**Background**

Contractors who wash solar farms and barn roofs need to clean wet, sloping glass without standing on it. They buy through dealers in cleaning equipment, who also do the repairs. We want to offer them a radio-controlled, tracked solar panel cleaning robot.

**Goals**

- Wash a strip at least 1.0 m wide in either direction of travel, at 25 m/min, and leave no track marks.
- Work on wet panels tilted up to 20 degrees while the hose pulls 100 N downhill.
- Cross 5 mm steps between panels.
- Press the glass with no more than 5 kPa under the tracks.
- Run for two hours on one charge, at 24 V.
- Let the operator renew whatever wears on the glass, on site and with hand tools.

**Constraints**

- Size for transport: within 1.6 m long, 1.4 m wide and 0.55 m high. Mass: under 90 kg.
- It is carried by hand; each carrying handle bears 400 N, pulled or lifted.
- The water hose ends in a G1/4 thread and weighs 3 kg full. It supplies 10 l/min at 3 bar, and can reach 10 bar. It must not get under the robot.
- The robot stops by itself before a track leaves the glass. A stop button cuts every drive, and the robot then holds its place on the slope.
- A safety line attaches to it with 2,300 N.
- It lives outdoors in sun and spray, from 0 to 50 °C.
- Volume: 150 a year. Cost to make: 7,500 euros at most.
- We are a machine maker with our own machining, sheet-metal and welding shop. The usual suppliers cast, mould, extrude, forge, print, cut gears, treat and coat for us.

The designer's answer:

## What slope and glass ask

I plan for 68 kg, but the pieces add up to about 78 kg, so loads use 78 kg, or 765 N. On 20 degrees the robot needs 765 × sin 20° + 100 = 362 N. That is 181 N a track, or 14.4 N m at a wheel of 79.6 mm pitch radius.

Grip is the harder limit. Even with all the weight on the tracks, friction must reach 362 / (765 × cos 20°) = 0.50. I expect 0.3 to 0.5 on wet glass. More motor does not help, so the safety line belongs to the normal way of working. With both heads afloat, about 100 N rests on the brushes. At 0.3 the tracks then hold 0.3 × 619 = 186 N, which is 176 N short. A self-locking winch upslope must therefore keep that line pulling with the robot's own share, 765 × sin 20° = 262 N, and leave the tracks the hose's 100 N and the braking. The eyes face sideways, so on such slopes the robot must wash across the slope, and the winch has to move along above it.

## Washing both ways within 1.4 m

| Question | Chosen | Rejected, and why |
|---|---|---|
| Brushes | One roller at each end | One roller: in one direction the tracks run over washed glass |
| Brush drive | Gearmotor mid-head, shaft and belt to the roller's end | In line with the roller: the gearmotor is 239 mm long. Two alike heads with 1,100 mm hoods, centred on the robot, then span 1,100 + 2 × 239 = 1,578 mm |
| Head mounting | Hinged, resting on screws | Fixed: a 5 mm step changes the brush's pressure directly |
| Hose | Swivelling arm on top | Fixed inlet at one end: the robot reverses onto its hose |

The two heads are alike, one turned by 180 degrees.

## Tracks and their drives

Each track is a steel-corded T10 belt, 110 mm wide, on two 50-tooth wheels 590 mm apart. Five rollers, 95 mm apart, press the lower run down. Rubber pads 58 × 106 mm sit every 70 mm. Their footprint is 2 × 590 × 106 × 58/70 = 0.104 m², which gives 7.4 kPa over the pads' outlines. The tread's grooves take 30% of that area, so the rubber itself presses harder. Reaching 5 kPa even by outline needs pads about 157 mm wide at 78 kg, and 181 mm at the limit of 90 kg. That moves the belt's pull further out on the wheel bearings and adds mass. Both have to be worked out, because the tracks must grow to the larger width at least: a hose out to one side puts 30 × (702 + 318)/636 = 48 N more on that track by its weight, and up to 100 × 361/636 = 57 N by its pull.

The wheel is dished over its bearings. They stand 26 mm apart, and the belt's centre lies 30 mm beyond the outer one. The aluminium frame outgrows the belt's steel cords in heat, so 600 N set at 20 °C may reach an estimated 1.1 kN at 50 °C. The outer bearing then takes 1.1 × 56/26 = 2.4 kN, about half the static rating of a 6004. The 20 mm shaft sees 1,100 × 30 / 785 = 42 MPa.

| Drive | Needs | Motor gives | Gearing rated |
|---|---|---|---|
| Track, 50 rpm | 14.4 N m | 0.48 × 60 × 0.75 = 21.6 N m | 25 N m |
| Brush, 300 rpm | about 4 N m, to be tested | 0.48 × 10 × 0.9 = 4.3 N m | 8 N m |

All four motors are the same 150 W type, because the cost aim favours one part number. A 1 N m spring-applied brake on each track motor holds 60 N m at the wheel, before losses.

## Brushes that follow the glass and come out

Each head turns on two 12 mm pins, 183 mm behind the brush's axis. It lifts 10 degrees, which is 32 mm at the brush. Two height screws let it down by up to 5 degrees, so that worn bristles still reach. The belt case then clears the glass by only 9 mm.

The roller drops out after four screws: two in a split clamp on the drive stub, two at the idle end. The belt and its pulleys stay in place. The belt's estimated 525 N acts 28 mm outside the bearing and bends the joint with 15 N m. Two M6 screws at 6 kN each hold 12,000 × 24/6 = 48 N m. With the idle bearing's housing drawn off, two more screws free the bristle sleeve.

## A hose that goes round

The arm's tip reaches 698 mm from the swivel, almost level with the hoods' outer edges and 70 mm beyond the robot's sides. It must reach past the robot's corners, 944 mm out, and park over one for transport; the spindle's load then has to be worked out anew. The arm's underside is at 338 mm, above every control on the cover. The relief valve makes the highest point, 463 mm.

The hollow spindle carries arm and water. A 30 N hose weight at 702 mm and a 100 N pull 91.5 mm above the upper bearing make 30 N m, or 39 MPa in its 20/8 mm section. The seal sits below the bearings, and weep holes drain what passes it. Wetted metal is stainless steel or brass. Sixteen nozzles of 0.6 l/min use 9.6 l/min at 3 bar.

## Lifting and the safety line

Two 5 mm side plates, a bent tray and two crossbars form the frame. The robot is carried by a 14 mm side bar on each side, 383 N each. At 400 N each foot takes 200 × 0.12 = 24 N m, or 92 MPa at its tapped end. An M6 screw at 6 kN holds the foot flat only up to about 6 × 2.1 = 13 N m. Above that the foot leans on its edge, so it needs a wider flange, and this joint has to be proved. Bars that clear the wider tracks reach at least 195 mm, and at 90 kg each foot bears 90 × 9.81 / 4 = 221 N, so the flange must stay shut at 221 × 0.195 = 43 N m or more. Each safety eye is an M12 eye bolt through 10 mm of doubled plate, rated for 340 kg or 3,335 N; an M10 bears only 230 kg, or 2,256 N. That is for a pull along the bolt. DIN 580 leaves the M12 240 kg, or 2,354 N, at 45 degrees, but 170 kg, or 1,668 N, square to it, as when the robot turns up the slope. An attachment that bears 2,300 N every way has to be worked out.

## Pieces for 150 robots

A moulding tool for each large cover would weigh on the cost of 150 robots, so covers are bent sheet. Only the pads, 7,200 a year, carry a mould.

| Pieces | Material | Process and what it asks |
|---|---|---|
| Side plates, tray, covers, hoods, cases | Aluminium 5052-H32, 1.5 to 5 mm | Laser and brake; open corners, inside radii of 2 mm or more; heads and electronics box TIG welded |
| Track wheels | 6061-T6 | Turned and hobbed; no flanges, so a rib guides the belt |
| Crossbars, housings, clamps, posts | 6061-T6 | Turned or milled |
| Side bars | 6061 | Bent soft, then aged to T6 |
| Arm, roller cores, beams | 6063-T6 tube | Sawn, drilled |
| Shafts, spindle, water blocks | Stainless 303 | Turned or sawn; running seats ground |
| Track rollers, motor caps, arm plug | Acetal | Turned or milled |
| Spray tubes | PA6 | Cut |
| Pads | EPDM | Pressed |

Motors, gearing, bearings, belts, bristle sleeves, fittings and electrical units other than the control board are bought.

## Wires, water and the edge

A sealed box holds the drivers, contactor and control board, and every lead to them plugs into its lid. The stop button breaks the coils of contactor and brakes. The leads and hoses to each head unplug at the chassis end walls. Four sensors look down 185 mm ahead of the axles, 132 mm outside the tracks. The tracks have to grow by at least 75 mm, which leaves 57 mm at most. Stopping from 0.42 m/s within the 185 mm ahead takes 0.47 m/s², plus reaction time.

## Building and servicing it

The tray comes first, with its crossbars and the closed electronics box. The near track unit, built on its side plate, is followed by the swivel's bridge, the far track unit, battery, covers and arm. The finished heads are pinned on last. A pad comes off with two screws. The battery lies under a lid with two thumb screws.

## Check against the brief

| Target | Verdict |
|---|---|
| 1.0 m strip, both ways, no marks | Strip met: 1,100 mm of bristles. One brush is always behind the tracks, but whether it wipes off all their marks has to be tested |
| 25 m/min | Met: 50 rpm × 0.5 m |
| 20 degrees, wet, 100 N pull | Drives met; grip missed: it needs at least 0.50, and I expect 0.3 to 0.5 |
| 5 mm steps | Met: the belt case clears flat glass by 9 mm at worst, and a step by about 4 mm |
| 5 kPa | Missed: 7.4 kPa over the pads' outlines |
| Two hours | Missed: 720 Wh, less 36 Wh kept back, at an estimated 320 W is 2.14 h, but brushes at 4 N m take 279 W, or 349 W if their motors lose a fifth, and brakes, valve and contactor 28 W: 1.8 h before the tracks draw anything. A larger battery has to be worked out |
| Brush and tread changes | Met: six screws; two a pad |
| Size | Met: 1,408 × 1,257 × 463 mm, arm forward. The longer arm has to park over a corner, where 1.6 × 1.4 m leave it up to 1,063 mm |
| Under 90 kg | Still to be shown: about 78 kg as drawn, but wider tracks, larger battery and longer arm add to it, and from 82 kg each side bar bears over 400 N |
| Handles, 400 N | Missed: the side bars are strong enough, but their feet start to open under full load |
| Water supply | Thread met: the arm's tip has a G1/4 port. Flow met; 10 bar to be tested |
| Hose kept clear | Missed: it still crosses the hoods' corners |
| Edge stop | To be tested |
| Stop button, holding | Stop met: the contactor that the button opens feeds all four drivers. Brakes met: 60 against 14.4 N m; grip as above |
| Safety line, 2,300 N | Eye met up to 45 degrees from its axis, with 2,354 N; missed square to it, with 1,668 N. The side plate's bending behind it has to be worked out |
| 0 to 50 °C, sun and spray | To be tested, belt tension above all |
| 7,500 euros | Not costed; one motor type, one bearing housing in three places and sheet covers serve it |

One more weak spot: the brakes have no hand release, so a robot with a flat battery must be carried. The control board therefore stops brushes and water once the battery sags to 24 V for ten seconds, and lets only the tracks run on. I expect a twentieth of the charge, 36 Wh, to be left then, which has to be tested. Pulling 362 N at 0.417 m/s takes 151 / 0.75 / 0.8 = 251 W, and brakes and contactor 20 W, so 36 Wh last 8 minutes. A failed drive would still strand the robot where nobody may stand, so it needs a brake release that works from the edge of the glass.

If the nine small sockets on the box were alike, their leads could be swapped. So the plugs of stop button, brakes, front sensors and rear sensors have 5, 3, 6 and 8 poles, and those of valve and lamp have 4. The four motor plugs are still alike, and must be coded too.

## What still keeps it off a wet roof

Eight changes still have to be worked out, and the model that follows doesn't have them: the winch, bar feet, wider tracks, longer arm, larger battery, the safety line's attachment, brake release and coded motor plugs. Its release waits for them, for the costing and for the tests named above.

design.py (build123d, millimetres) builds the pieces and their assembly, and ends with product, the parts list, where each made piece names the folder of its shop programs. Its other words: bodies: what moves as one, the first standing still; joins: how the copies of a body hold; joints: a tree, each at 0 in the pose drawn; stops: copies that meet at the end of a range; couples: gears, screws, belts and cables; rolls: how it runs on the floor; cables: drawn only; order: each copy with the way it comes from, and how far; show: about six seconds of the product at work; along: threaded on before the wire is fixed; yearly: how many are made in a year; spec: the ratings, loads, sizes and flows of such a product; drives: what moves each axis; tools: tool points with their payload. Part 1 of 5:

FILE: design.py
"""Tracked solar panel cleaning robot: a chassis on two padded tracks, a hooded roller brush at each end, a hose arm on top."""
import math
from functools import cache

from build123d import *


X, Y, Z = Vector(1, 0, 0), Vector(0, 1, 0), Vector(0, 0, 1)
UP = (Align.CENTER, Align.CENTER, Align.MIN)
DOWN = (Align.CENTER, Align.CENTER, Align.MAX)

# Threads and holes
G18, G14 = 9.73, 13.16  # ISO 228 pipe threads G1/8 and G1/4
PITCH = {3: 0.5, 4: 0.7, 5: 0.8, 6: 1, 8: 1.25, G18: 0.907, G14: 1.337}
CORE = {3: 2.5, 4: 3.3, 5: 4.2, 6: 5, 8: 6.8, G14: 11.8}
DEPTH = {4: 7, 5: 13, 6: 17, 8: 18, G14: 10}  # of blind threads
CLEAR = {3: 3.4, 4: 4.5, 5: 5.5, 6: 6.6, 8: 9, 12: 13.5}
CLINCH_HOLE, STUD_HOLE, STANDOFF_HOLE = {4: 5.4, 5: 6.4, 6: 8.7}, 4, {3: 4.2, 4: 7.1}
RIVET_HOLE, COUNTERSINK = 4.1, 11.2
COATED_RIVET_HOLE = 4.3  # in brackets that are powder coated all over, which closes it by 0.16
EDGE = 0.5  # lead-in on turned edges
THIN, SHEET, PLATE = 1.5, 2, 4
RADIUS = {1.5: 2, 2: 2, 3: 4, 4: 5, 5: 6.5}  # inside bend radius for each thickness

# Track: T10 belt on two wheels of 50 teeth
TOOTH_PITCH, WHEEL_TEETH, WHEEL_D, TOOTH_H = 10, 50, 157.3, 2.5
PITCH_R = WHEEL_TEETH * TOOTH_PITCH / (2 * math.pi)
WHEEL_X, TRACK_Y, TRACK_W = 295, 318, 110
BELT_BACK, RIB_W, RIB_H, GROOVE_W = 2, 8, 8, 9  # the guide rib stands 5.5 into the rollers and 8 into the wheels
GAP_W, GAP_H, GAP_R, GAP_FLANK = 6.6, 3.4, 0.6, 25  # a wheel's T10 tooth gap, DIN 7721 form N: width at the rim, depth, radius of its lips, degrees of each flank
TRACK_LENGTH = 4 * WHEEL_X + WHEEL_TEETH * TOOTH_PITCH
PADS, PAD_L, PAD_H, PAD_WALL, PAD_CELLS = 24, 58, 27, 2.5, 5
TREAD, TREAD_BLOCKS, SIPE = 5.5, (7, 12), (1.6, 2.5)  # thickness, blocks along and across, width and depth of the grooves that drain them
PAD_W = TRACK_W - 4  # flush outside, and clear of the heads' mounts inside
PAD_BAR, PAD_SCREWS, PAD_COLLAR, PAD_THREAD, PAD_WELL = (96, 7.5, 2), (-28, 28), (5, 2.2), 6, 6.5  # the bar squeezes the pad's floor to the collars' height
AXLE_Z = PAD_H + BELT_BACK + WHEEL_D / 2
ROLLER_D, ROLLER_W, ROLLER_DISH, ROLLER_PITCH, AXLE_D = 64, 102, 25, 95, 12
ROLLER_BORE, ROLLER_GROOVE_D, WHEEL_GROOVE_D, AXLE_SLEEVE_D = 24, ROLLER_D - 2 * (RIB_H - TOOTH_H) - 2, WHEEL_D - 2 * RIB_H - 1, 16
ROLLER_Z = PAD_H + BELT_BACK + TOOTH_H + ROLLER_D / 2
ROLLERS = [(k * ROLLER_PITCH, ROLLER_Z) for k in range(-2, 3)]
RETURN_D, RETURN_W, RETURN_NECK, RETURN_BORE, RETURN_L_PLAY = 30, 44, 17, AXLE_D + 0.3, 1.5  # rollers on the upper spacers carry the top run
RETURN_X, RETURN_Z = 178, AXLE_Z + WHEEL_D / 2 - TOOTH_H - RETURN_D / 2
SPACERS, RETURNS = ([(s * x, z) for s in (-1, 1)] for x, z in ((147, 90), (RETURN_X, RETURN_Z)))
SKIRT_SCREWS = [((k + 0.5) * ROLLER_PITCH, 58) for k in range(-2, 2)]
TRAY_SCREWS = [(x, ROLLER_Z) for x, _ in SKIRT_SCREWS] + [(-229, 52), (229, 52)]  # reached between the rollers and the wheels
SKIRT_T, SKIRT_X = 3, 176
BAR_X, BAR_Z, BAR_REACH = 131, 146, 120
ANCHOR_Z, ANCHOR_PLATE = 128, 70  # the safety line's eyes, in line with the centre of mass; the line leaves between side bar and roller plate
EYE_D, EYE_L, EYE_COLLAR, EYE_RING = 12, 30, (30, 10), (30, 54)  # DIN 580 M12 with a long shank: collar across and high, ring inside and outside

# Wheel unit; lengths run outward from the side plate's face
BIG, SMALL = (20, 42, 12), (12, 28, 8)  # ISO 15 bearings 6004 and 6001
BIG_SEAT, ROLLER_SEAT = BIG[1] - 0.02, SMALL[1] - 0.15  # N7 in aluminium; tighter in acetal, which grows in the sun
HOUSING_D, HOUSING_FLANGE, NOSE_D, HOUSING_L, SPIGOT_D, SPIGOT_L = 82, 12, 54, 48, 50, 4.5
HOUSING_BOLTS = [(x, y) for x in (-24, 24) for y in (-24, 24)]
CIRCLIP_GROOVE, CIRCLIP_W, SEAL_D, SEAL_W = 44.5, 1.85, 40, 7  # DIN 472 circlip 42, DIN 3760 seal 25 x 40 x 7
SLEEVE_D, SLEEVE_L, COLLAR_L = 25, 14, 6
HUB_AT = 2 * (BIG[2] + SLEEVE_L)
HUB_D, HUB_L, WEB_T, WEB_DEPTH, WEB_R = 40, 36, 4, 40, 5
DISH_D, STEP_D, STEP_DEPTH, STEP_EDGE = 144, 128, 24, 1.5
BACK_DISH_D, BACK_STEP_D, KEY_PASS = 145, 135, 7  # a hexagon key reaches the idler's clamp screws through the web
SHAFT_END, WASHER_D, WASHER_T = HUB_AT + HUB_L - 1, 28, 4
INPUT_D, INPUT_L = 14, 46
WHEEL_KEY, INPUT_KEY, SMALL_KEY = (6, 28, 3.5), (5, 25, 3), (4, 16, 2.5)  # DIN 6885: width, length, depth in the shaft
WHEEL_KEY_AT, INPUT_KEY_AT = HUB_AT + 17, -30
SLACK, TAKE_UP = 3, 2  # the idler's travel each way; slack, the belt's lower run sags clear of the rollers
SLIDER, SLIDER_T, SLIDER_W, LUG_X = (80, 40), 8, 62, 49
BLOCK, BLOCK_SCREWS, BLOCK_AXIS, TENSION_X = (44, 24, 20), 30, 15, 364

# Frame
FRAME_T, FRAME_Y, FRAME_TOP, FRAME_FLANGE, FLANGE_X = 5, 256, 242, 45, 322
INNER_Y = FRAME_Y - FRAME_T
AXLE_L = 2 * (TRACK_Y - FRAME_Y)
AXLE_SLEEVE_L = (AXLE_L - ROLLER_W) / 2 + ROLLER_DISH
FLOOR_Z, WALL_X, TRAY_SIDE_X, TRAY_SIDE_Z = 40, 330, 248, 75
WALL_FLANGE, WALL_FLANGE_Z = 22, (60, 205)  # the end walls hold the side plates beyond the axles: 500 N of belt load leaves the wheels parallel within 0.2 degrees
WALL_SCREWS = [(WALL_X + 12, z) for z in (72, 135, 195)]
CROSSBAR, CROSSBAR_Z, CROSSBAR_SCREWS = 20, 220, (-170, 0, 170)
CROSSBAR_X = WALL_X + CROSSBAR / 2
PIVOT_X, PIVOT_Z, PIN_D, BUSH_D = 423, 88, 12, 14
FLOAT, SINK = 10, 5  # degrees that a head lifts, and that it can be let down: 16 mm at the bristles
HORN_X, HORN_TOP, HORN_GUSSET = 486, 181, (359, 402)
STOP_X, STOP_Z, STOP_D = 467, 95, 10
STOP_FOOT, STOP_TOP = (PIVOT_Z + (STOP_X - PIVOT_X) * math.sin(math.radians(a)) + (STOP_Z - PIVOT_Z) * math.cos(math.radians(a)) + math.copysign(STOP_D / 2, a) for a in (-SINK, FLOAT))
STOP_FLARE, STOP_PLAY = 7, 0.1  # the notch leads the stop pins in, and its back lines up the pivot holes
HEIGHT_X, HEIGHT_Z = 461, 145  # height screw
BRIDGE_T, BRIDGE_W, BRIDGE_Y, BRIDGE_H = 3, 110, 244, 45
BRIDGE_TOP = FRAME_TOP - FRAME_T
BRIDGE_SCREWS, GUARD_SCREWS, FLANGE_Y = (-35, 35), (-160, 160), 226

# Covers
GUARD_Z = FRAME_TOP + SHEET
GUARD_IN, GUARD_OUT, GUARD_X, FLAP_X, FLAP_Y, FLAP_L, FLAP_ANGLE = 180, 360, 330, 354, 262, 30, 42
PANEL_X, PANEL_IN, PANEL_OUT, PANEL_Z = (-186, 250), 188, 298, 266
BOW_D, BOW_R = 14, 24  # handles and side bars
PANEL_SPACER_D = 20
HANDLE_X, HANDLE_Y, HANDLE_H = 75, 237, 46
COVER_Z, COVER_X, COVER_Y, COVER_FOOT = 295, (-204, 255), 137, 329
COVER_DROP = COVER_Z - GUARD_Z - THIN * math.cos(math.radians(45))
DRIP_X, DRIP_Y, DRIP_H = 355, GUARD_IN - 1, 12  # the rear slope runs on over wall and crossbar, and sheds its water from a lip behind them
SLOT_X, SLOT_W = -32, 78
HATCH_X, HATCH_W = (-246, -52), 190
COVER_POSTS, POST_D = [(x, y) for x in (-30, 30) for y in (-75, 75)], 12
HIP_RIVETS, HIP_OFFSET, HIP_LEG = (0.22, 0.62), 12, 20  # shares of the hip's length, distance from it
LID_Z, LID_X, LID_Y, LID_FOOT_X, LID_FOOT_Z = 326, (-254, 89), 103, -320, 252
LID_TABS, LID_SCREWS, LID_SCREW_Y, TAB_W, TAB_H = (-150, 30), (-140, 20), 116, 14, 6

# Hose arm
ARM, ARM_WALL, ARM_X, ARM_Z = 45, 2, (-58, 698), 338
ARM_TOP = ARM_Z + ARM
ARM_AXIS = ARM_Z + ARM / 2
PLUG_L, SIGHT_D, SIGHT_X = 16, 18, 142
RISER_X, RISER_W, RISER_H, WATERWAY, FOOT_BORE, FOOT_RING = (-15, 28), 28, 30, 7, 8, (9, 2.5)  # the water's way inside the arm
STRAINER_D, STRAINER_L, STRAINER_HEX = 20, 56, 4
ARM_HUB_D, CRUSH_D, KEY_HOLE = 44, 32, 10
CRUSH_PLAY = 0.4  # the crush sleeve slides into every tube, whose inside varies by 0.3 each way
SPINDLE_THREAD, TAIL_D, TAIL_L, ORING, ORING_GROOVE = 22, 16, 22, (16, 2.5), (20.5, 3.2)  # 10% of squeeze, for a seal that turns
CAP_D, CAP_FLANGE, CAP_NOSE, CAP_L, WEEP_D, WEEP_HOLES = 80, 7, 28, 42, 4, ((0, -20), (0, 20))
INLET, INLET_X, INLET_H, INLET_SCREWS, PIPE_Z = 30, 113, 48, ((-9, -9), (9, 9)), 418
INLET_R, PORT_THREAD, PIPE_WALL = 4, 8, 1
TUBE_D, TUBE_BORE, PORT_D, PORT_L, PORT_AXIS, FITTING_L, TUBE_IN = 10, 7.5, 18, 27, 16.5, 24, 21  # 10 mm push-in fittings
PORT_SEAT, SPINDLE_TOP = PORT_L - TUBE_IN, PIPE_Z - PORT_AXIS
COLLET_D, COLLET_Z = TUBE_D - 0.1, PORT_L - 8  # the collet in a port's mouth is tight on the tube

# Head, as it stands at +x
HOOD_L, HOOD_Y = 1200, -8
HOOD = [(502, 36), (502, 235), (603, 235), (698, 165), (704, 57)]  # outside, from the inner wall's foot to the skirt's
(HOOD_X, HOOD_FOOT), (RIDGE_X, HOOD_Z), (EAVE_X, EAVE_Z) = HOOD[0], HOOD[2], HOOD[3]
HOOD_HALF = HOOD_L / 2 - PLATE
DRIVE_END = HOOD_Y + HOOD_L / 2
HOOD_LIP, HOOD_LIP_END = 20, 100  # the return that stiffens the skirt
TRIM_LAP, TRIM_X, TRIM_END, TRIM_TAB = 12, 640, 74, 175
TRIM_RIBS, TRIM_RIB_X = (-400, -230, 230, 400), (8, 32)  # under the trim, from the ridge
BRUSH_X, BRUSH_D, BRISTLE_ROWS, BRUSH_BODY = 606, 150, 32, 44
BRUSH_Z = BRUSH_D / 2
OVAL_T, OVAL_BACK, OVAL_D, OVAL_BORE, OVAL_BOLTS, OVAL_ANGLE = 23, 3, 54, 34, 63, 45
OVAL_SPIGOT_D, OVAL_SPIGOT_L = 48, 2 * PLATE  # the drive's housing passes through end plate and case back, which brings its bearing near the belt
CORE_D, CORE_WALL, STUB_PLUG, CORE_PLUG, BRUSH_COLLAR, SLEEVE_SCREW_AT = 32, 2, 24, 45, 15, 7
SHOULDER_AT, CORE_AT, IDLE_CORE_AT = OVAL_BACK + BIG[2], 46, 27  # inward from the end plates
DRIVE_SHOULDER_AT, CLAMP_AT = SHOULDER_AT - OVAL_SPIGOT_L, OVAL_T - OVAL_SPIGOT_L + 1.5
CLAMP_D, CLAMP_L, CLAMP_CONE, CLAMP_GAP, CLAMP_SCREWS, CLAMP_SEAT, CLAMP_KEY = 48, 24, 7, 0.5, (-17, 17), (11, 9), (6, 16, 3.5)  # the roller's split clamp on the drive stub; the seat: its screws' counterbore and floor
END_PLAY, SLEEVE_GAP = 1, 8  # at the idle end: for the welded hood's tolerance, and for the sleeve to grow
CORE_L, BRUSH_L = 2 * HOOD_HALF - CORE_AT - IDLE_CORE_AT, 2 * HOOD_HALF - CORE_AT - OVAL_T - SLEEVE_GAP
BEAM, BEAM_WALL, BEAM_Z, BEAM_HOLE = (25, 50), 1.5, 155, 12
BEAM_X = HOOD_X + THIN + BEAM[0] / 2
GRIP_Y, GRIP_H = 140, 42
MOUNT_Y, MOUNT_X, MOUNT_FOOT, MOUNT_TOP = FRAME_Y + 2.5, 405, 50, 192
BELT_C, CASE_ANGLE = 222.5, 40  # HTD 5M belt, 565 long, on two pulleys of 24 teeth
MOTOR_X = BRUSH_X - BELT_C * math.cos(math.radians(CASE_ANGLE))
MOTOR_Z = BRUSH_Z + BELT_C * math.sin(math.radians(CASE_ANGLE))
CASE_R, CASE_H, CASE_TIE, CASE_POSTS = 50, 35, 75, (BELT_C - 55, BELT_C + 35)
PULLEY_TEETH, PULLEY_L, PULLEY_HUB, PULLEY_AT = 24, 28, 8, PLATE + 1
FLANGE_UNIT, UNIT_BOLTS, UNIT_FOOT, BELT_TAKE_UP = (32, 11.5, 16.5), 48, 5.5, 2  # KFL001: boss, its height, height over the inner ring
STAY_T, STAY_SCREW, LUG = 3, (40, -58), (14, 20)  # the brush motor's rear support, from its axis
GEARBOX_Y, GEARBOX_L, GEARBOX_PCD, GEARBOX_PILOT, OUTPUT_L = 100, 110, 47, 32, 29
SHAFT_D, COUPLING_D, COUPLING_HUB, COUPLING_GAP = 12, 30, 18.5, 13
COUPLING_Y = GEARBOX_Y + OUTPUT_L + COUPLING_GAP / 2
CROSS_SHAFT_L = DRIVE_END + PULLEY_AT + PULLEY_L - COUPLING_Y - COUPLING_GAP / 2 - 1
CROSS_SHAFT_KEYS = (11, CROSS_SHAFT_L - PULLEY_L + 11)
DRIVE_STUB_L = DRIVE_SHOULDER_AT + PLATE + PULLEY_AT + PULLEY_L - 1
DRIVE_STUB_KEY = DRIVE_STUB_L - PULLEY_L + 11
RAIL_X, RAIL_Z, NOZZLE_PITCH = 478, 221, 150
NOZZLES = [(k + 0.5) * NOZZLE_PITCH for k in range(-4, 4)]

# Motors and gearing
MOTOR, MOTOR_L, MOTOR_BOLTS, MOTOR_PILOT, MOTOR_SHAFT, REAR_PCD, MOTOR_LEAD = 57, 100, 47, 38, 8, 48, 84
MOTOR_RPM, TRACK_RATIO, BRUSH_RATIO = 3000, 60, 10
REDUCER, REDUCER_L, REDUCER_AXIS, REDUCER_NECK = 62, 72, 40, 63
BRAKE_D, BRAKE_L, MOTOR_CAP_L, MOTOR_CAP_ROOM, MOTOR_CAP_BORE = 56, 29, 15, 11, 36
MOTOR_FLUTE, CAP_FLUTE_R = 18, 7

# Electrics
BATTERY, BATTERY_X, BATTERY_SOCKET_X, STRAP_Y, BATTERY_RIVETS, BATTERY_WINDOW = (180, 165, 170), -149, -72, 98, (-70, 70), (115, 125)
BOX, BOX_X, BOX_LIP, MOUNT_H = (190, 300, 80), 165, 18, 15
BOX_SEAM, BOX_RELIEF = 0.25, 1  # each wall and lip ends so far short of its corner, and each of the floor's bends begins so far from it
GASKET_T, GASKET_GAP, BOX_SCREW_OUT = 3, 2, 10  # foam, squeezed by a third
VENT_D, VENT_L, VENT_HEAD = 12, 10, (17, 7)  # membrane vent M12 x 1.5: thread, its length, head across the flats and high
VENT_AT = (-BOX[0] / 2, 60, 50)  # in the box's rear wall, under its lip and beside the cover's slot
BOX_Z = FLOOR_Z + SHEET + MOUNT_H
BOX_FEET = [(x, y) for x in (-72, 76) for y in (-74, 74)]
BOX_SCREWS = [(s * (BOX[0] / 2 + BOX_SCREW_OUT), y) for s in (-1, 1) for y in (-110, 0, 110)] + [(x, s * (BOX[1] / 2 + BOX_SCREW_OUT)) for s in (-1, 1) for x in (-50, 50)]
BOARD, BOARD_X, BOARD_T, BOARD_H = (80, 120), 46, 1.6, 8
BOARD_HOLES = [(x, y) for x in (-35, 35) for y in (-55, 55)]
DRIVERS = {"near track": (-45, -116), "far track": (-45, 116), "front brush": (45, -116), "rear brush": (45, 116)}
DRIVER, CONTACTOR, BUS, RECEIVER = (84, 55, 26), (58, 34, 38), (76, 26, 30), (52, 28, 14)
CONTACTOR_AT, BUS_AT, RECEIVER_AT, LOGIC_FUSE_AT, EAR, EAR_L = (-48, -36), (-13, 0), (-48, 44), (-79, -36), 5, 12
PANEL_THREAD = {"Signal": 10, "Stop": 10, "Brake": 10, "Front sensor": 10, "Rear sensor": 10, "Antenna": 10, "Motor": 20, "Charging": 20, "Power": 28}  # of each kind of socket
SIGNALS = {"near brake": (20, -66), "sensor 1": (20, -40), "valve": (20, 11), "sensor 2": (20, 38), "far brake": (20, 64), "sensor 3": (70, -66), "lamp": (70, -22), "stop": (70, 22), "sensor 4": (70, 66)}
KEYED = {"Signal": ("valve", "lamp"), "Stop": ("stop",), "Brake": ("near brake", "far brake"), "Front sensor": ("sensor 3", "sensor 4"), "Rear sensor": ("sensor 1", "sensor 2")}  # only leads that may be swapped share a kind of socket
LID_SOCKETS = {**{kind: {name: SIGNALS[name] for name in names} for kind, names in KEYED.items()}, "Antenna": {"antenna": (-54, 44)}, "Motor": DRIVERS, "Power": {"power": (-29, -22)}}  # every lead plugs into the box's lid
PLUGS = {  # on the control board
    "near brake": (-33, -44), "sensor 1": (-33, -32), "stop": (-33, -20), "lamp": (-33, -10), "valve": (-33, 0), "far brake": (-33, 10), "receiver": (-33, 22), "sensor 2": (-33, 36),
    "near track": (-16, -53), "front brush": (14, -53), "far track": (-16, 53), "rear brush": (14, 53), "sensor 3": (33, -40), "sensor 4": (33, 40), "supply": (33, -20), "contactor": (33, 20)}
PLUG_PITCH = {"VH": 3.96, "XH": 2.5, "PH": 2}  # JST series
COUPLER_Y, COUPLER_Z = 200, 160
SENSOR_Y, SENSOR_Z, SENSOR_OUT, SENSOR_RIVETS, SENSOR_RIVET_Z = 505, 78, 22, (-10, 10), -16  # on the hoods: 132 outside the tracks, which leaves these room to grow, and 185 ahead of the axles
LEAD_CLIPS, LEAD_Z = (170, 320, 440), 202  # the sensors' leads run along the hood's wall
WALL_SOCKETS = {"Motor": [(-COUPLER_Y, COUPLER_Z)], "Signal": [(-136, 175), (136, 175)]}  # y and z, in each end wall
CHARGE_AT = (-85, 150)  # in the rear wall
CONTROLS = {"stop": (42, 104, 22), "switch": (135, 106, 22), "lamp": (185, 115, 12), "antenna": (230, 112, 12)}  # on the cover: x, y, thread; the stop button's x runs down the front slope
CLIP_D, CLIP_WALL, CLIP_H, CLIP_TAB, CLIP_X, CLIP_ROWS = 10, 1.2, 2.6, 13, (-190, -60), (-125, 125, 160)  # cable clips on the tray's floor
CLIPS = [(x, y) for x in CLIP_X for y in CLIP_ROWS]
FUSES, FUSE_Z, FUSE = {"Charging diode": -85, "Charging fuse": 0, "Main fuse": 85}, 100, (70, 22, 20)
FUSE_SCREWS = [y + s * (FUSE[0] / 2 - EAR) for y in FUSES.values() for s in (-1, 1)]


def on(at, z_dir=Z, x_dir=None):
    """The place at a point whose z axis points along z_dir."""
    z_dir = Vector(z_dir)
    return Plane(origin=at, z_dir=z_dir, x_dir=x_dir or (Y if abs(z_dir.X) > 0.9 else X)).location


def polar(radius, degrees):
    return radius * math.cos(math.radians(degrees)), radius * math.sin(math.radians(degrees))


def outline(*points):
    """A sketch through points (x, y); a third number rounds that corner."""
    with BuildSketch() as sketch:
        add(Face(Wire.make_polygon([p[:2] for p in points])))
        for x, y, radius in [p for p in points if len(p) > 2]:
            fillet(sketch.vertices().sort_by_distance((x, y, 0))[0], radius)
    face = sketch.face()
    return face if face.normal_at().Z > 0 else -face


def mirrored(*points):
    """The right half of an outline, followed by its left half."""
    return [*points, *[(-x, *rest) for x, *rest in points[::-1]]]


def section(*points, edge=EDGE):
    """The half section of a round piece through points (diameter, z), anticlockwise; outer corners are chamfered by edge, or by a third number."""
    corners, shape = [Vector(p[0] / 2, 0, p[1]) for p in points], []
    for before, here, after, point in zip(corners[-1:] + corners, corners, corners[1:] + corners[:1], points):
        a, b = (here - before).normalized(), (after - here).normalized()
        size = point[2] if len(point) > 2 else edge
        shape += [here - a * size, here + b * size] if size and here.X and a.cross(b).Y < -0.9 else [here]
    return Face(Wire.make_polygon(shape))


def strip(t, *points):
    """The section of a bent strip: one face runs through points, and the metal lies to their right."""
    line = [Vector(p) for p in points]
    ways = [(b - a).normalized() for a, b in zip(line, line[1:])]
    rights = [Vector(w.Y, -w.X) for w in ways]
    other = [p + (a + b) * (t / (1 + a.dot(b))) for p, a, b in zip(line, rights[:1] + rights, rights + rights[-1:])]
    clockwise = [a.cross(b).Z < 0 for a, b in zip(ways, ways[1:])]
    side = lambda ps, outer: [(ps[0].X, ps[0].Y), *[(p.X, p.Y, RADIUS[t] + t * (turn == outer)) for p, turn in zip(ps[1:], clockwise)], (ps[-1].X, ps[-1].Y)]
    return outline(*side(line, True), *side(other, False)[::-1])


def setback(t, angle=90):
    """From the start of a bend to the corner where the outer faces would meet."""
    return (RADIUS[t] + t) * math.tan(math.radians(abs(angle) / 2))


def fold(plane, a, b, t, angle):
    """A bend along the edge a-b of a sheet that lies on plane, turning up (+) or down (-) what follows on the edge's left.
    Gives the bend, and the flange's plane: x runs from a toward b, y away from the bend."""
    start, end = plane.from_local_coords(a), plane.from_local_coords(b)
    along, up = (end - start).normalized(), plane.z_dir
    axis = Axis(start + up * (t + RADIUS[t] if angle > 0 else -RADIUS[t]), along * math.copysign(1, angle))
    bend = Solid.revolve(Face(Wire.make_polygon([start, end, end + up * t, start + up * t])), abs(angle), axis)
    return bend, Plane(origin=Vertex(start).rotate(axis, abs(angle)).center(), x_dir=along, z_dir=up.rotate(Axis((0, 0, 0), axis.direction), abs(angle)))


def mitred_fold(plane, a, b, t, angle, grow):
    """A fold at the corners of a box: grow(degrees) is how far each of its ends has run out toward its neighbour's."""
    a, b, steps = Vector(a), Vector(b), 5
    length, spare = (b - a).length, (b - a).normalized() * (grow(abs(angle)) + 1)
    start = Plane(origin=plane.from_local_coords(a), x_dir=plane.from_local_coords(b) - plane.from_local_coords(a), z_dir=plane.z_dir)
    cuts = [start] + [fold(plane, a, b, t, angle * k / steps)[1] for k in range(1, steps + 1)]
    ends = [grow(abs(angle) * k / steps) for k in range(steps + 1)]
    frames = [cut * Wire.make_polygon([(-end, 0, -1), (length + end, 0, -1), (length + end, 0, t + 1), (-end, 0, t + 1)]) for cut, end in zip(cuts, ends)]
    return fold(plane, a - spare, b + spare, t, angle)[0] & Solid.make_loft(frames, ruled=True), cuts[-1]


def tap_drill_depth(d):
    return DEPTH[d] + math.ceil(3 * PITCH[d])


@cache
def tapped(d):
    """The room of a blind tapped hole that runs down from z = 0."""
    depth, floor = DEPTH[d], tap_drill_depth(d)
    with BuildPart() as hole:
        revolve(section((0, -floor - 0.3 * CORE[d]), (CORE[d], -floor), (CORE[d], -depth), (d, -depth), (d, 0), (0, 0), edge=0), Axis.Z)
    return hole.part


@cache
def drilled(d, depth):
    """The room of a blind drilled hole that runs down from z = 0."""
    with BuildPart() as hole:
        revolve(section((0, -depth - 0.3 * d), (d, -depth), (d, 0), (0, 0), edge=0), Axis.Z)
    return hole.part


@cache
def keyseat(key, shaft_d):
    """The room of a round-ended keyseat on the +x side of a shaft along z."""
    width, length, depth = key
    with BuildPart() as seat:
        with BuildSketch(Plane.YZ.offset(shaft_d / 2 - depth)):
            SlotOverall(length, width, rotation=90)
        extrude(amount=width)
    return seat.part


def keyway_to(key, shaft_d):
    """From the axis to the floor of the hub's keyway."""
    return shaft_d / 2 - key[2] + key[0] + 0.3


# ---------------------------------------------------------------- frame

SIDE_TOP = FRAME_TOP - setback(FRAME_T)
BLOCK_HOLES = [(TENSION_X, AXLE_Z + s * BLOCK_SCREWS / 2) for s in (-1, 1)] + [(e * HEIGHT_X + s * BLOCK_SCREWS / 2, HEIGHT_Z) for e in (-1, 1) for s in (-1, 1)]
FLANGE_HOLES = [(x, FLANGE_Y, CLEAR[6]) for x in BRIDGE_SCREWS] + [(s * HANDLE_X, HANDLE_Y, CLEAR[6]) for s in (-1, 1)] + [(x, FLANGE_Y, 5) for x in GUARD_SCREWS]


def notch_back(z):
    """The x of the notch's back, which the stop pin just clears at both ends of its swing."""
    arm = Vector(STOP_X - PIVOT_X, STOP_Z - PIVOT_Z)
    middle = arm.normalized().rotate(Axis.Z, (FLOAT - SINK) / 2)
    away = arm.length * math.cos(math.radians((FLOAT + SINK) / 2)) - STOP_D / 2 - STOP_PLAY
    return PIVOT_X + (away - (z - PIVOT_Z) * middle.Y) / middle.X


@cache
def make_side_plate():
    """x along the robot, y up, z outward from the inner face; the drive sits at -x."""
    horn, mouth = HORN_TOP - setback(FRAME_T), STOP_X + STOP_D / 2
    with BuildPart() as plate:
        notch = [(HORN_X, STOP_FOOT - STOP_FLARE, 3), (mouth, STOP_FOOT, 5), *[(notch_back(z), z, 3) for z in (STOP_FOOT, STOP_TOP)], (mouth, STOP_TOP, 5), (HORN_X, STOP_TOP + STOP_FLARE, 3)]
        extrude(outline(*mirrored((345, FLOOR_Z, 20), (380, 60, 20), (HORN_X, 60, 8), *notch, (HORN_X, horn, 6), (353, horn, 3), (353, SIDE_TOP, 4))), amount=FRAME_T)
        bend, flange = fold(Plane.XY, (-FLANGE_X, SIDE_TOP), (FLANGE_X, SIDE_TOP), FRAME_T, -90)
        add(bend)
        width = FRAME_FLANGE - setback(FRAME_T)
        extrude(flange * outline((0, 0), (2 * FLANGE_X, 0), (2 * FLANGE_X, width, 6), (0, width, 6)), amount=FRAME_T)
        length = HORN_GUSSET[1] - HORN_GUSSET[0]
        for start, first, last in ((HORN_GUSSET[0], 46, 22), (-HORN_GUSSET[1], 22, 46)):
            bend, gusset = fold(Plane.XY, (start, horn), (start + length, horn), FRAME_T, -90)
            add(bend)
            extrude(gusset * outline((0, 0), (length, 0), (length, last, 3), (0, first, 3)), amount=FRAME_T)
        with BuildSketch():
            with Locations(*ROLLERS, *SPACERS, *RETURNS, (-BAR_X, BAR_Z), (BAR_X, BAR_Z)):
                Circle(CLEAR[6] / 2)
            with Locations((0, ANCHOR_Z)):
                Circle(CLEAR[EYE_D] / 2)
            with Locations(*TRAY_SCREWS):
                Circle(CLEAR[5] / 2)
            with Locations(*mirrored(*WALL_SCREWS)):
                Circle(CLINCH_HOLE[5] / 2)
            with Locations((-CROSSBAR_X, CROSSBAR_Z), (CROSSBAR_X, CROSSBAR_Z)):
                Circle(CLEAR[8] / 2)
            with Locations((-PIVOT_X, PIVOT_Z), (PIVOT_X, PIVOT_Z)):
                Circle(BUSH_D / 2)
            with Locations((-WHEEL_X, AXLE_Z)):
                Circle(SPIGOT_D / 2 + 0.15)
                with Locations(*HOUSING_BOLTS):
                    Circle(CLEAR[6] / 2)
            with Locations((WHEEL_X + (TAKE_UP - SLACK) / 2, AXLE_Z)):  # the idler slides
                SlotCenterToCenter(SLACK + TAKE_UP, SPIGOT_D + 0.3)
                with Locations(*HOUSING_BOLTS):
                    SlotCenterToCenter(SLACK + TAKE_UP, CLEAR[6])
        extrude(amount=FRAME_T, mode=Mode.SUBTRACT)
        with Locations(*[(x, z, FRAME_T) for x, z in BLOCK_HOLES]):
            CounterSinkHole(CLEAR[5] / 2, COUNTERSINK / 2, FRAME_T, 90)
        for x, y, d in FLANGE_HOLES:
            with Locations(on((x, FRAME_TOP, y - INNER_Y), Y)):
                Cylinder(d / 2, FRAME_T, align=DOWN, mode=Mode.SUBTRACT)
    return plate.part


@cache
def make_anchor_plate():
    """Doubles the side plate behind the safety line's eye."""
    with BuildPart() as plate:
        with BuildSketch():
            RectangleRounded(ANCHOR_PLATE, ANCHOR_PLATE, 15)
        extrude(amount=FRAME_T)
        Hole(CLEAR[EYE_D] / 2)
    return plate.part


@cache
def make_belly_tray():
    x, y = WALL_X - setback(SHEET), INNER_Y - setback(SHEET)
    wall, side = CROSSBAR_Z + CROSSBAR / 2 - FLOOR_Z - setback(SHEET), TRAY_SIDE_Z - FLOOR_Z - setback(SHEET)
    (low, high), width = (z - FLOOR_Z - setback(SHEET) for z in WALL_FLANGE_Z), WALL_FLANGE - RADIUS[SHEET]
    with BuildPart() as tray:
        with BuildSketch():
            Rectangle(2 * x, 2 * y)
            with Locations((BATTERY_X, -STRAP_Y), (BATTERY_X, STRAP_Y)):
                Circle(CLINCH_HOLE[6] / 2, mode=Mode.SUBTRACT)
            with Locations(*[(BATTERY_X + k, 0) for k in BATTERY_RIVETS]):
                Circle(RIVET_HOLE / 2, mode=Mode.SUBTRACT)
            with Locations(*[(a, b + CLIP_TAB) for a, b in CLIPS]):
                Circle(CLINCH_HOLE[4] / 2, mode=Mode.SUBTRACT)
            with Locations(*[(BOX_X + a, b) for a, b in BOX_FEET]):
                Circle(CLEAR[4] / 2, mode=Mode.SUBTRACT)
            with GridLocations(2 * HANDLE_X, 2 * HANDLE_Y, 2, 2):  # drains, which also pass a key to the handle's screws
                Circle(5, mode=Mode.SUBTRACT)
        extrude(amount=SHEET)
        for s in (-1, 1):
            bend, flange = fold(Plane.XY, (s * x, s * y), (s * x, -s * y), SHEET, 90)
            add(bend)
            extrude(flange * outline((0, 0), (2 * y, 0), (2 * y, wall, 5), (0, wall, 5)), amount=SHEET)
            for a, b in (((0, low), (0, high)), ((2 * y, high), (2 * y, low))):
                bend, ear = fold(flange, a, b, SHEET, -90)
                add(bend)
                extrude(ear * outline((0, 0), (high - low, 0), (high - low, width, 4), (0, width, 4)), amount=SHEET)
            bend, flange = fold(Plane.XY, (-s * TRAY_SIDE_X, s * y), (s * TRAY_SIDE_X, s * y), SHEET, 90)
            add(bend)
            extrude(flange * outline((0, 0), (2 * TRAY_SIDE_X, 0), (2 * TRAY_SIDE_X, side, 5), (0, side, 5)), amount=SHEET)
        for s in (-1, 1):
            for places, d in ((ROLLERS, 13), (TRAY_SCREWS, CLINCH_HOLE[5]), (mirrored(*WALL_SCREWS), CLEAR[5])):  # the large ones pass the heads of the rollers' screws
                with Locations(*[on((a, s * INNER_Y, z - FLOOR_Z), Y * s) for a, z in places]):
                    Cylinder(d / 2, SHEET, align=DOWN, mode=Mode.SUBTRACT)
            holes = [(b, CROSSBAR_Z, CLEAR[5]) for b in CROSSBAR_SCREWS] + [(s * COUPLER_Y, COUPLER_Z, 16.2), (s * (BLOCK_AXIS - INNER_Y), AXLE_Z, 8)]
            holes += [(s * b, z, PANEL_THREAD[kind] + 0.2) for kind, places in WALL_SOCKETS.items() for b, z in places]
            if s < 0:
                holes += [(*CHARGE_AT, PANEL_THREAD["Charging"] + 0.2)] + [(b, FUSE_Z, CLINCH_HOLE[4]) for b in FUSE_SCREWS]
            with BuildSketch(Plane.YZ.offset(s * WALL_X)):
                for b, z, d in holes:
                    with Locations((b, z - FLOOR_Z)):
                        Circle(d / 2)
            extrude(amount=-s * SHEET, mode=Mode.SUBTRACT)
    return tray.part


@cache
def make_bridge():
    """A channel across the frame that carries the hose swivel; its top lies on z = 0."""
    half = BRIDGE_W / 2
    with BuildPart() as bridge:
        extrude(Plane.XZ * strip(BRIDGE_T, (-half, -BRIDGE_H), (-half, 0), (half, 0), (half, -BRIDGE_H)), amount=BRIDGE_Y, both=True)
        with BuildSketch():
            Circle(SPIGOT_D / 2 + 0.15)
            with Locations(*HOUSING_BOLTS):
                Circle(CLEAR[6] / 2)
            with Locations(*COVER_POSTS):
                Circle(CLEAR[5] / 2)
            with Locations(*[(x, s * FLANGE_Y) for x in BRIDGE_SCREWS for s in (-1, 1)]):
                Circle(CLINCH_HOLE[6] / 2)
        extrude(amount=-BRIDGE_T, mode=Mode.SUBTRACT)
    return bridge.part


@cache
def make_crossbar():
    with BuildPart() as bar:
        Box(CROSSBAR, 2 * INNER_Y, CROSSBAR)
        with Locations(on((0, INNER_Y, 0), Y), on((0, -INNER_Y, 0), -Y)):
            add(tapped(8), mode=Mode.SUBTRACT)
        with Locations(*[on((-CROSSBAR / 2, y, 0), -X) for y in CROSSBAR_SCREWS]):
            add(tapped(5), mode=Mode.SUBTRACT)
    return bar.part


def screw_block(hole):
    """Carries a screw along z, beside the plate that its face y = 0 is screwed to."""
    with BuildPart() as block:
        Box(*BLOCK, align=(Align.CENTER, Align.MIN, Align.CENTER))
        with Locations((0, BLOCK_AXIS)):
            Hole(hole / 2)
        with Locations(*[on((s * BLOCK_SCREWS / 2, 0, 0), -Y) for s in (-1, 1)]):
            add(tapped(5), mode=Mode.SUBTRACT)
    return block.part


@cache
def make_screw_block():
    """Tapped for a height screw."""
    return screw_block(8)


@cache
def make_tension_block():
    """The head of the track's tension screw bears on it, outside the end wall."""
    return screw_block(CLEAR[6])


@cache
def make_sensor_bracket():
    """Its back lies on x = 0, its shelf's top on z = 0."""
    with BuildPart() as bracket:
        extrude(Plane.XZ * strip(THIN, (0, SENSOR_RIVET_Z - 10), (0, 0), (SENSOR_OUT + 16, 0)), amount=17, both=True)
        with Locations((SENSOR_OUT, 0)):
            Hole(18.3 / 2)
        with Locations(*[on((0, y, SENSOR_RIVET_Z), X) for y in SENSOR_RIVETS]):
            Cylinder(COATED_RIVET_HOLE / 2, THIN, align=UP, mode=Mode.SUBTRACT)
    return bracket.part


# ---------------------------------------------------------------- tracks

WHEEL_IN = (AXLE_L - TRACK_W) / 2
HUB_Z, WEB_Z = (HUB_AT - WHEEL_IN, HUB_AT - WHEEL_IN + HUB_L), (TRACK_W - WEB_DEPTH - WEB_T, TRACK_W - WEB_DEPTH)  # from the wheel's inner edge
KEY_PASSES = [polar(math.hypot(*HOUSING_BOLTS[0]), 90 * k) for k in range(4)]


def tooth_gap():
    """The T10 gap at +x."""
    rim, half = math.sqrt(WHEEL_D ** 2 - GAP_W ** 2) / 2, GAP_W / 2
    root = WHEEL_D / 2 - GAP_H
    floor = half - (rim - root) * math.tan(math.radians(GAP_FLANK))
    lip = [(root, floor), (rim, half, GAP_R), (rim - 0.04, half + 1), (rim + 1, half + 1)]
    return outline(*lip, *[(x, -y, *rest) for x, y, *rest in lip[::-1]])


@cache
def wheel_blank():
    """The rim, dished from both sides down to the hub's faces."""
    (back, front), step = HUB_Z, TRACK_W - STEP_DEPTH
    with BuildPart() as blank:
        revolve(section((BACK_DISH_D, 0), (WHEEL_D, 0), (WHEEL_D, TRACK_W), (DISH_D, TRACK_W), (DISH_D, step), (STEP_D, step, STEP_EDGE), (STEP_D, front), (BIG[0], front),
                        (BIG[0], back, 1), (BACK_DISH_D, back)), Axis.Z)
        with BuildSketch(Plane.XY.offset(TRACK_W / 2)):  # the groove for the belt's guide rib
            Circle(WHEEL_D)
            Circle(WHEEL_GROOVE_D / 2, mode=Mode.SUBTRACT)
        extrude(amount=GROOVE_W / 2, both=True, mode=Mode.SUBTRACT)
    return blank.part


@cache
def make_track_wheel():
    """Rim, web and keyed hub in one piece of aluminium, which grows with the frame and nearly with the belt's cords; z runs outward from its inner edge."""
    with BuildPart() as wheel:
        add(wheel_blank())
        with BuildSketch(Plane.XZ):  # a hollow round the hub on each side of the web
            for d, floor, mouth in ((BACK_STEP_D, WEB_Z[0], HUB_Z[0] - 1), (STEP_D, WEB_Z[1], HUB_Z[1] + 1)):
                add(outline((HUB_D / 2, mouth), (HUB_D / 2, floor, WEB_R), (d / 2, floor, WEB_R), (d / 2, mouth)))
        revolve(axis=Axis.Z, mode=Mode.SUBTRACT)
        with BuildSketch():
            with PolarLocations(0, WHEEL_TEETH):
                add(tooth_gap())
        extrude(amount=TRACK_W, mode=Mode.SUBTRACT)
        Box(keyway_to(WHEEL_KEY, BIG[0]), WHEEL_KEY[0], TRACK_W, align=(Align.MIN, Align.CENTER, Align.MIN), mode=Mode.SUBTRACT)
        with Locations(*KEY_PASSES):
            Hole(KEY_PASS / 2)
    return wheel.part


def bearing_housing(hole):
    """Two bearings between a circlip and a shoulder, and a lip seal in its nose; the mounting face is z = 0."""
    seat, seal = 2 * BIG[2] + SLEEVE_L, HOUSING_L - SEAL_W
    with BuildPart() as housing:
        revolve(section((BIG_SEAT, -SPIGOT_L), (SPIGOT_D, -SPIGOT_L), (SPIGOT_D, 0), (HOUSING_D, 0), (HOUSING_D, HOUSING_FLANGE), (NOSE_D, HOUSING_FLANGE), (NOSE_D, HOUSING_L, 1),
                        (SEAL_D, HOUSING_L), (SEAL_D, seal), (35, seal, 0), (35, seat, 0), (BIG_SEAT, seat)), Axis.Z)
        Cylinder(CIRCLIP_GROOVE / 2, CIRCLIP_W, align=DOWN, mode=Mode.SUBTRACT)
        with Locations(*HOUSING_BOLTS):
            Hole(hole / 2)
    return housing.part


@cache
def make_bearing_housing():
    return bearing_housing(6)


@cache
def make_idler_housing():
    """Its clamp screws go in from the wheel's side."""
    return bearing_housing(CLEAR[6])


def wheel_shaft(*inner_end):
    with BuildPart() as shaft:
        revolve(section(*inner_end, (SLEEVE_D, -COLLAR_L), (SLEEVE_D, 0), (BIG[0], 0), (BIG[0], SHAFT_END, 1), (0, SHAFT_END)), Axis.Z)
        with Locations((0, 0, WHEEL_KEY_AT)):
            add(keyseat(WHEEL_KEY, BIG[0]), mode=Mode.SUBTRACT)
        with Locations((0, 0, SHAFT_END)):
            add(tapped(6), mode=Mode.SUBTRACT)
    return shaft.part


@cache
def make_idler_shaft():
    return wheel_shaft((0, -COLLAR_L))


@cache
def make_drive_shaft():
    with BuildPart() as shaft:
        add(wheel_shaft((0, -INPUT_L), (INPUT_D, -INPUT_L, 1), (INPUT_D, -COLLAR_L)))
        with Locations((0, 0, INPUT_KEY_AT)):
            add(keyseat(INPUT_KEY, INPUT_D), mode=Mode.SUBTRACT)
    return shaft.part


def ring(bore, outside, length, edge=0.3):
    with BuildPart() as part:
        revolve(section((bore, 0), (outside, 0), (outside, length), (bore, length), edge=edge), Axis.Z)
    return part.part


def post(d, length, thread, ends=2):
    with BuildPart() as part:
        revolve(section((0, 0), (d, 0), (d, length), (0, length)), Axis.Z)
        with Locations(*[on((0, 0, 0), -Z), on((0, 0, length))][:ends]):
            add(tapped(thread), mode=Mode.SUBTRACT)
    return part.part


@cache
def make_shaft_sleeve():
    """Stands between two bearings, or under a lip seal."""
    return ring(BIG[0] + 0.05, SLEEVE_D, SLEEVE_L)


@cache
def make_end_washer():
    return ring(CLEAR[6], WASHER_D, WASHER_T, EDGE)


SLIDER_HOLE = SLEEVE_D + 1


@cache
def make_tension_slider():
    """An angle on the side plate's inner face, z = 0: the nut of the idler's four clamp screws. The tension screw pulls its lug."""
    with BuildPart() as slider:
        with Locations((-LUG_X, 0)):
            Box(SLIDER[0], SLIDER_W, SLIDER_T, align=(Align.MIN, Align.CENTER, Align.MIN))
            Box(SLIDER_T, SLIDER_W, SLIDER[1], align=(Align.MIN, Align.CENTER, Align.MIN))
        Hole(SLIDER_HOLE / 2)
        with Locations(*HOUSING_BOLTS):
            Hole(6 / 2)
        with Locations(on((-LUG_X, 0, BLOCK_AXIS), X)):
            Cylinder(6 / 2, SLIDER_T, align=UP, mode=Mode.SUBTRACT)
    return slider.part


@cache
def make_road_roller():
    half, dish = ROLLER_W / 2, ROLLER_D - 10
    floor = half - ROLLER_DISH
    seat = floor - SMALL[2] - 0.2  # room for the acetal to grow between the bearings
    with BuildPart() as roller:
        revolve(section((dish, -half), (ROLLER_D, -half, 1), (ROLLER_D, half, 1), (dish, half), (dish, floor), (ROLLER_SEAT, floor), (ROLLER_SEAT, seat), (ROLLER_BORE, seat, 0),
                        (ROLLER_BORE, -seat, 0), (ROLLER_SEAT, -seat), (ROLLER_SEAT, -floor), (dish, -floor)), Axis.Z)
        with BuildSketch():  # the groove for the belt's guide rib
            Circle(ROLLER_D)
            Circle(ROLLER_GROOVE_D / 2, mode=Mode.SUBTRACT)
        extrude(amount=GROOVE_W / 2, both=True, mode=Mode.SUBTRACT)
    return roller.part


RETURN_L = AXLE_L - RETURN_L_PLAY


@cache
def make_return_roller():
    """Runs on a plate spacer. The belt's teeth lie on its two lands, and the guide rib hangs free between them."""
    half, land = RETURN_L / 2, RETURN_W / 2
    with BuildPart() as roller:
        revolve(section((RETURN_BORE, -half), (RETURN_NECK, -half), (RETURN_NECK, -land), (RETURN_D, -land, 1), (RETURN_D, land, 1), (RETURN_NECK, land), (RETURN_NECK, half), (RETURN_BORE, half)), Axis.Z)
        with BuildSketch():
            Circle(RETURN_D)
            Circle(RETURN_NECK / 2, mode=Mode.SUBTRACT)
        extrude(amount=GROOVE_W / 2, both=True, mode=Mode.SUBTRACT)
    return roller.part


@cache
def make_roller_axle():
    return post(AXLE_D, AXLE_L, 6)


@cache
def make_plate_spacer():
    return post(AXLE_D, AXLE_L, 6)


AXLE_SLEEVE_BORE = AXLE_D + 0.1


@cache
def make_axle_sleeve():
    """Three on each axle: one between the bearings, one outside each."""
    return ring(AXLE_SLEEVE_BORE, AXLE_SLEEVE_D, AXLE_SLEEVE_L)


@cache
def make_roller_plate():
    with BuildPart() as plate:
        extrude(outline(*mirrored((206, 42, 8), (204, 130, 60), (190, 194, 10), (166, 194, 10), (114, 82, 8))), amount=PLATE)
        with Locations(*ROLLERS, *SPACERS, *RETURNS):
            Hole(CLEAR[6] / 2)
        with Locations(*SKIRT_SCREWS):
            Hole(CLINCH_HOLE[5] / 2)
    return plate.part


@cache
def make_skirt():
    with BuildPart() as skirt:
        extrude(outline(*mirrored((SKIRT_X, 20, 3), (SKIRT_X, 82, 5), (147, 116, 5), (118, 82, 5))), amount=SKIRT_T)
        with Locations(*[(x, z) for x, z in ROLLERS + SPACERS if abs(x) < SKIRT_X]):
            Hole(CLEAR[6] / 2)
        with Locations(*SKIRT_SCREWS):
            Hole(CLEAR[5] / 2)
    return skirt.part


def bow(half, height):
    """A bow of round bar that stands on z = 0, both feet tapped M6."""
    with BuildPart() as part:
        with BuildLine(Plane.XZ) as path:
            FilletPolyline((-half, 0), (-half, height), (half, height), (half, 0), radius=BOW_R)
        with BuildSketch():
            with Locations((-half, 0)):
                Circle(BOW_D / 2)
        sweep(path=path.line)
        with Locations(on((-half, 0, 0), -Z), on((half, 0, 0), -Z)):
            add(tapped(6), mode=Mode.SUBTRACT)
    return part.part


@cache
def make_side_bar():
    return bow(BAR_X, BAR_REACH)


def pad_cells():
    """The cells that run through a pad; the middle one has a flat floor for the bar."""
    pitch, high = (PAD_L - PAD_WALL) / PAD_CELLS, PAD_H - PAD_WALL - TREAD
    with BuildSketch() as cells:
        with Locations((0, PAD_WALL + high / 2)):
            with GridLocations(pitch, 0, PAD_CELLS, 1):
                RectangleRounded(pitch - PAD_WALL, high, 3)
            RectangleRounded(pitch - PAD_WALL, high, 0.5)
    return cells.sketch

@cache
def make_track_pad():
    """A hollow rubber block whose tread is grooved both ways, so that it cuts through the water on the glass. It is screwed down along its middle only, and the belt bends away under its ends."""
    (along, across), (width, depth) = TREAD_BLOCKS, SIPE
    with BuildPart() as pad:
        with BuildSketch():
            add(outline(*mirrored((PAD_L / 2, 0), (PAD_L / 2, PAD_H, 2))))
            add(pad_cells(), mode=Mode.SUBTRACT)
            with Locations((0, PAD_H)), GridLocations(PAD_L / along, 0, along - 1, 1):
                Rectangle(width, 2 * depth, mode=Mode.SUBTRACT)
        extrude(amount=PAD_W / 2, both=True)
        with BuildSketch(Plane.YZ):
            with Locations((PAD_H, 0)), GridLocations(0, PAD_W / across, 1, across - 1):
                Rectangle(2 * depth, width)
        extrude(amount=PAD_L, both=True, mode=Mode.SUBTRACT)
        with Locations(*[on((0, PAD_H / 2, z), Y) for z in PAD_SCREWS]):
            Cylinder(PAD_WELL / 2, PAD_H, align=UP, mode=Mode.SUBTRACT)
            Cylinder(PAD_COLLAR[0] / 2, PAD_H, align=DOWN, mode=Mode.SUBTRACT)
    return pad.part


@cache
def make_pad_bar():
    with BuildPart() as bar:
        with BuildSketch():
            RectangleRounded(*PAD_BAR[:2], 3)
            with Locations(*[(x, 0) for x in PAD_SCREWS]):
                Circle(CLEAR[3] / 2, mode=Mode.SUBTRACT)
        extrude(amount=PAD_BAR[2])
    return bar.part


# ---------------------------------------------------------------- covers

@cache
def make_guard():
    """The guard over the track at -y; its underside is z = 0."""
    with BuildPart() as guard:
        extrude(outline(*mirrored((FLAP_X, -GUARD_OUT), (FLAP_X, -FLAP_Y), (GUARD_X, -FLAP_Y, 3), (GUARD_X, -GUARD_IN, 3))), amount=SHEET)
        width = GUARD_OUT - FLAP_Y
        for a, b in (((FLAP_X, -FLAP_Y), (FLAP_X, -GUARD_OUT)), ((-FLAP_X, -GUARD_OUT), (-FLAP_X, -FLAP_Y))):
            bend, flap = fold(Plane.XY, a, b, SHEET, -FLAP_ANGLE)
            add(bend)
            extrude(flap * outline((0, 0), (width, 0), (width, FLAP_L, 3), (0, FLAP_L, 3)), amount=SHEET)
        for x, y, d in FLANGE_HOLES:
            with Locations((x, -y)):
                Hole(max(d, CLEAR[5]) / 2)
    return guard.part


def guard_panel(side):
    """The raised panel on a guard, open at both ends; its top is z = 0."""
    high = PANEL_Z - GUARD_Z
    bevel = high - SHEET * math.cos(math.radians(45))
    points = [(side * PANEL_IN, -high), (side * PANEL_IN, 0), (side * PANEL_OUT, 0), (side * (PANEL_OUT + bevel), -bevel)]
    with BuildPart() as panel:
        extrude(Plane.YZ.offset(PANEL_X[0]) * strip(SHEET, *points[::side]), amount=PANEL_X[1] - PANEL_X[0])
        with Locations((-HANDLE_X, side * HANDLE_Y), (HANDLE_X, side * HANDLE_Y)):
            Hole(CLEAR[6] / 2)
    return panel.part


@cache
def make_near_panel():
    return guard_panel(-1)


@cache
def make_far_panel():
    return guard_panel(1)


PANEL_GAP = PANEL_Z - SHEET - GUARD_Z


@cache
def make_panel_spacer():
    return ring(CLEAR[6], PANEL_SPACER_D, PANEL_GAP, EDGE)


@cache
def make_guard_handle():
    return bow(HANDLE_X, HANDLE_H)


def end_slope(end):
    """The angle of the cover's slope at the rear (-1) or the front (1)."""
    return math.degrees(math.atan2(COVER_DROP, COVER_FOOT - abs(COVER_X[end > 0])))


def hip(end, side):
    """A corner of the cover: the place of its bracket (on the inner hip line, z square to the side slope), the angle between the slopes, the rivets' pitch."""
    top = Vector(COVER_X[end > 0], side * COVER_Y, COVER_Z)
    line = Vector(end * COVER_FOOT, side * (COVER_Y + COVER_DROP), COVER_Z - COVER_DROP) - top
    a, b = Vector(0, side, 1).normalized(), Z.rotate(Axis.Y, end * end_slope(end))
    middle = top + line * (sum(HIP_RIVETS) / 2) - (a + b) * (THIN / (1 + a.dot(b)))
    return on(middle, a, b.cross(a)), a.get_angle(b), round(line.length * (HIP_RIVETS[1] - HIP_RIVETS[0]))


def hip_rivets(angle, pitch):
    """Rivets on the outer faces of a corner bracket."""
    return [Rot(turn, 0, 0) * Pos(s * pitch / 2, y, 0) for turn, y in ((0, -HIP_OFFSET), (-angle, HIP_OFFSET)) for s in (-1, 1)]


def control_at(name):
    """Where a control stands on the cover's outside."""
    x, y, _ = CONTROLS[name]
    return Pos(COVER_X[1], y, COVER_Z) * Rot(0, end_slope(1), 0) * Pos(x, 0) if name == "stop" else Pos(x, y, COVER_Z)


@cache
def make_cover():
    """A low pyramid, open at its four hips; the underside of its top is z = 0."""
    back, front = (COVER_X[e > 0] - e * setback(THIN, end_slope(e)) for e in (-1, 1))
    y, relief = COVER_Y - setback(THIN, 45), 2
    with BuildPart() as cover:
        extrude(outline(*[(a + dx * relief, s * (y - dy * relief)) for s, corners in ((-1, ((back, 0, 1), (back, 1, 0), (front, -1, 0), (front, 0, 1))),
                                                                                      (1, ((front, 0, 1), (front, -1, 0), (back, 1, 0), (back, 0, 1)))) for a, dx, dy in corners]), amount=THIN)
        slant = COVER_DROP * math.sqrt(2) - setback(THIN, 45)
        for s, a, b in ((-1, front - relief, back + relief), (1, back + relief, front - relief)):
            bend, slope = fold(Plane.XY, (a, s * y), (b, s * y), THIN, -45)
            add(bend)
            extrude(slope * outline((0, 0), (abs(b - a), 0), (COVER_FOOT + abs(a) - 3, slant), (abs(a) + 3 - COVER_FOOT, slant)), amount=THIN)
        for e, x in ((-1, back), (1, front)):
            angle, width = end_slope(e), 2 * (y - relief)
            slant = COVER_DROP / math.sin(math.radians(angle)) - setback(THIN, angle) - 1.5
            bend, slope = fold(Plane.XY, (x, e * width / 2), (x, -e * width / 2), THIN, -angle)
            add(bend)
            extrude(slope * outline((0, 0), (width, 0), (width + COVER_DROP, slant), (-COVER_DROP, slant)), amount=THIN)
            if e < 0:
                edge = (DRIP_X + COVER_X[0]) / math.cos(math.radians(angle)) - setback(THIN, angle) - setback(THIN, 90 - angle)
                left, right = (width / 2 + s * DRIP_Y for s in (-1, 1))
                extrude(slope * outline((left, slant), (right, slant), (right, edge), (left, edge)), amount=THIN)
                bend, lip = fold(slope, (left, edge), (right, edge), THIN, angle - 90)
                add(bend)
                extrude(lip * outline((0, 0), (2 * DRIP_Y, 0), (2 * DRIP_Y, DRIP_H, 3), (0, DRIP_H, 3)), amount=THIN)
        with BuildSketch(Plane.XY.offset(THIN)):
            add(outline((SLOT_X, -SLOT_W / 2, 20), (2 * COVER_FOOT, -SLOT_W / 2), (2 * COVER_FOOT, SLOT_W / 2), (SLOT_X, SLOT_W / 2, 20)))  # the cover slides off past the swivel
            with Locations(*COVER_POSTS):
                Circle(CLEAR[5] / 2)
            with Locations(*[(x, LID_SCREW_Y) for x in LID_SCREWS]):
                Circle(CLINCH_HOLE[5] / 2)
            with Locations(*[(x, THIN / 2 - LID_Y) for x in LID_TABS]):
                Rectangle(TAB_W + 1, THIN + 0.7)
            add(outline((back + 1, -HATCH_W / 2), (HATCH_X[1], -HATCH_W / 2, 6), (HATCH_X[1], HATCH_W / 2, 6), (back + 1, HATCH_W / 2)))
        extrude(amount=-2 * COVER_DROP, mode=Mode.SUBTRACT)
        with BuildSketch(Plane(Pos(COVER_X[0], 0, THIN) * Rot(0, -end_slope(-1), 0))):  # the hatch runs on down the rear slope
            RectangleRounded(2 * (COVER_X[0] - HATCH_X[0]), HATCH_W, 6)
        extrude(amount=20, both=True, mode=Mode.SUBTRACT)
        for e in (-1, 1):
            for s in (-1, 1):
                place, angle, pitch = hip(e, s)
                with Locations(*[Pos(0, 0, THIN - COVER_Z) * place * rivet for rivet in hip_rivets(angle, pitch)]):
                    Cylinder(RIVET_HOLE / 2, 4 * THIN, mode=Mode.SUBTRACT)
        for name, (*_, d) in CONTROLS.items():
            with Locations(Pos(0, 0, THIN - COVER_Z) * control_at(name)):
                Cylinder(d / 2 + 0.1, 4 * THIN, mode=Mode.SUBTRACT)
    return cover.part


def corner_bracket(end):
    _, angle, pitch = hip(end, 1)
    with BuildPart() as bracket:
        extrude(Plane.YZ * strip(THIN, (-HIP_LEG, 0), (0, 0), polar(HIP_LEG, -angle)), amount=pitch / 2 + 8, both=True)
        with Locations(*hip_rivets(angle, pitch)):
            Cylinder(COATED_RIVET_HOLE / 2, 4 * THIN, mode=Mode.SUBTRACT)
    return bracket.part


@cache
def make_front_corner():
    return corner_bracket(1)


@cache
def make_rear_corner():
    return corner_bracket(-1)
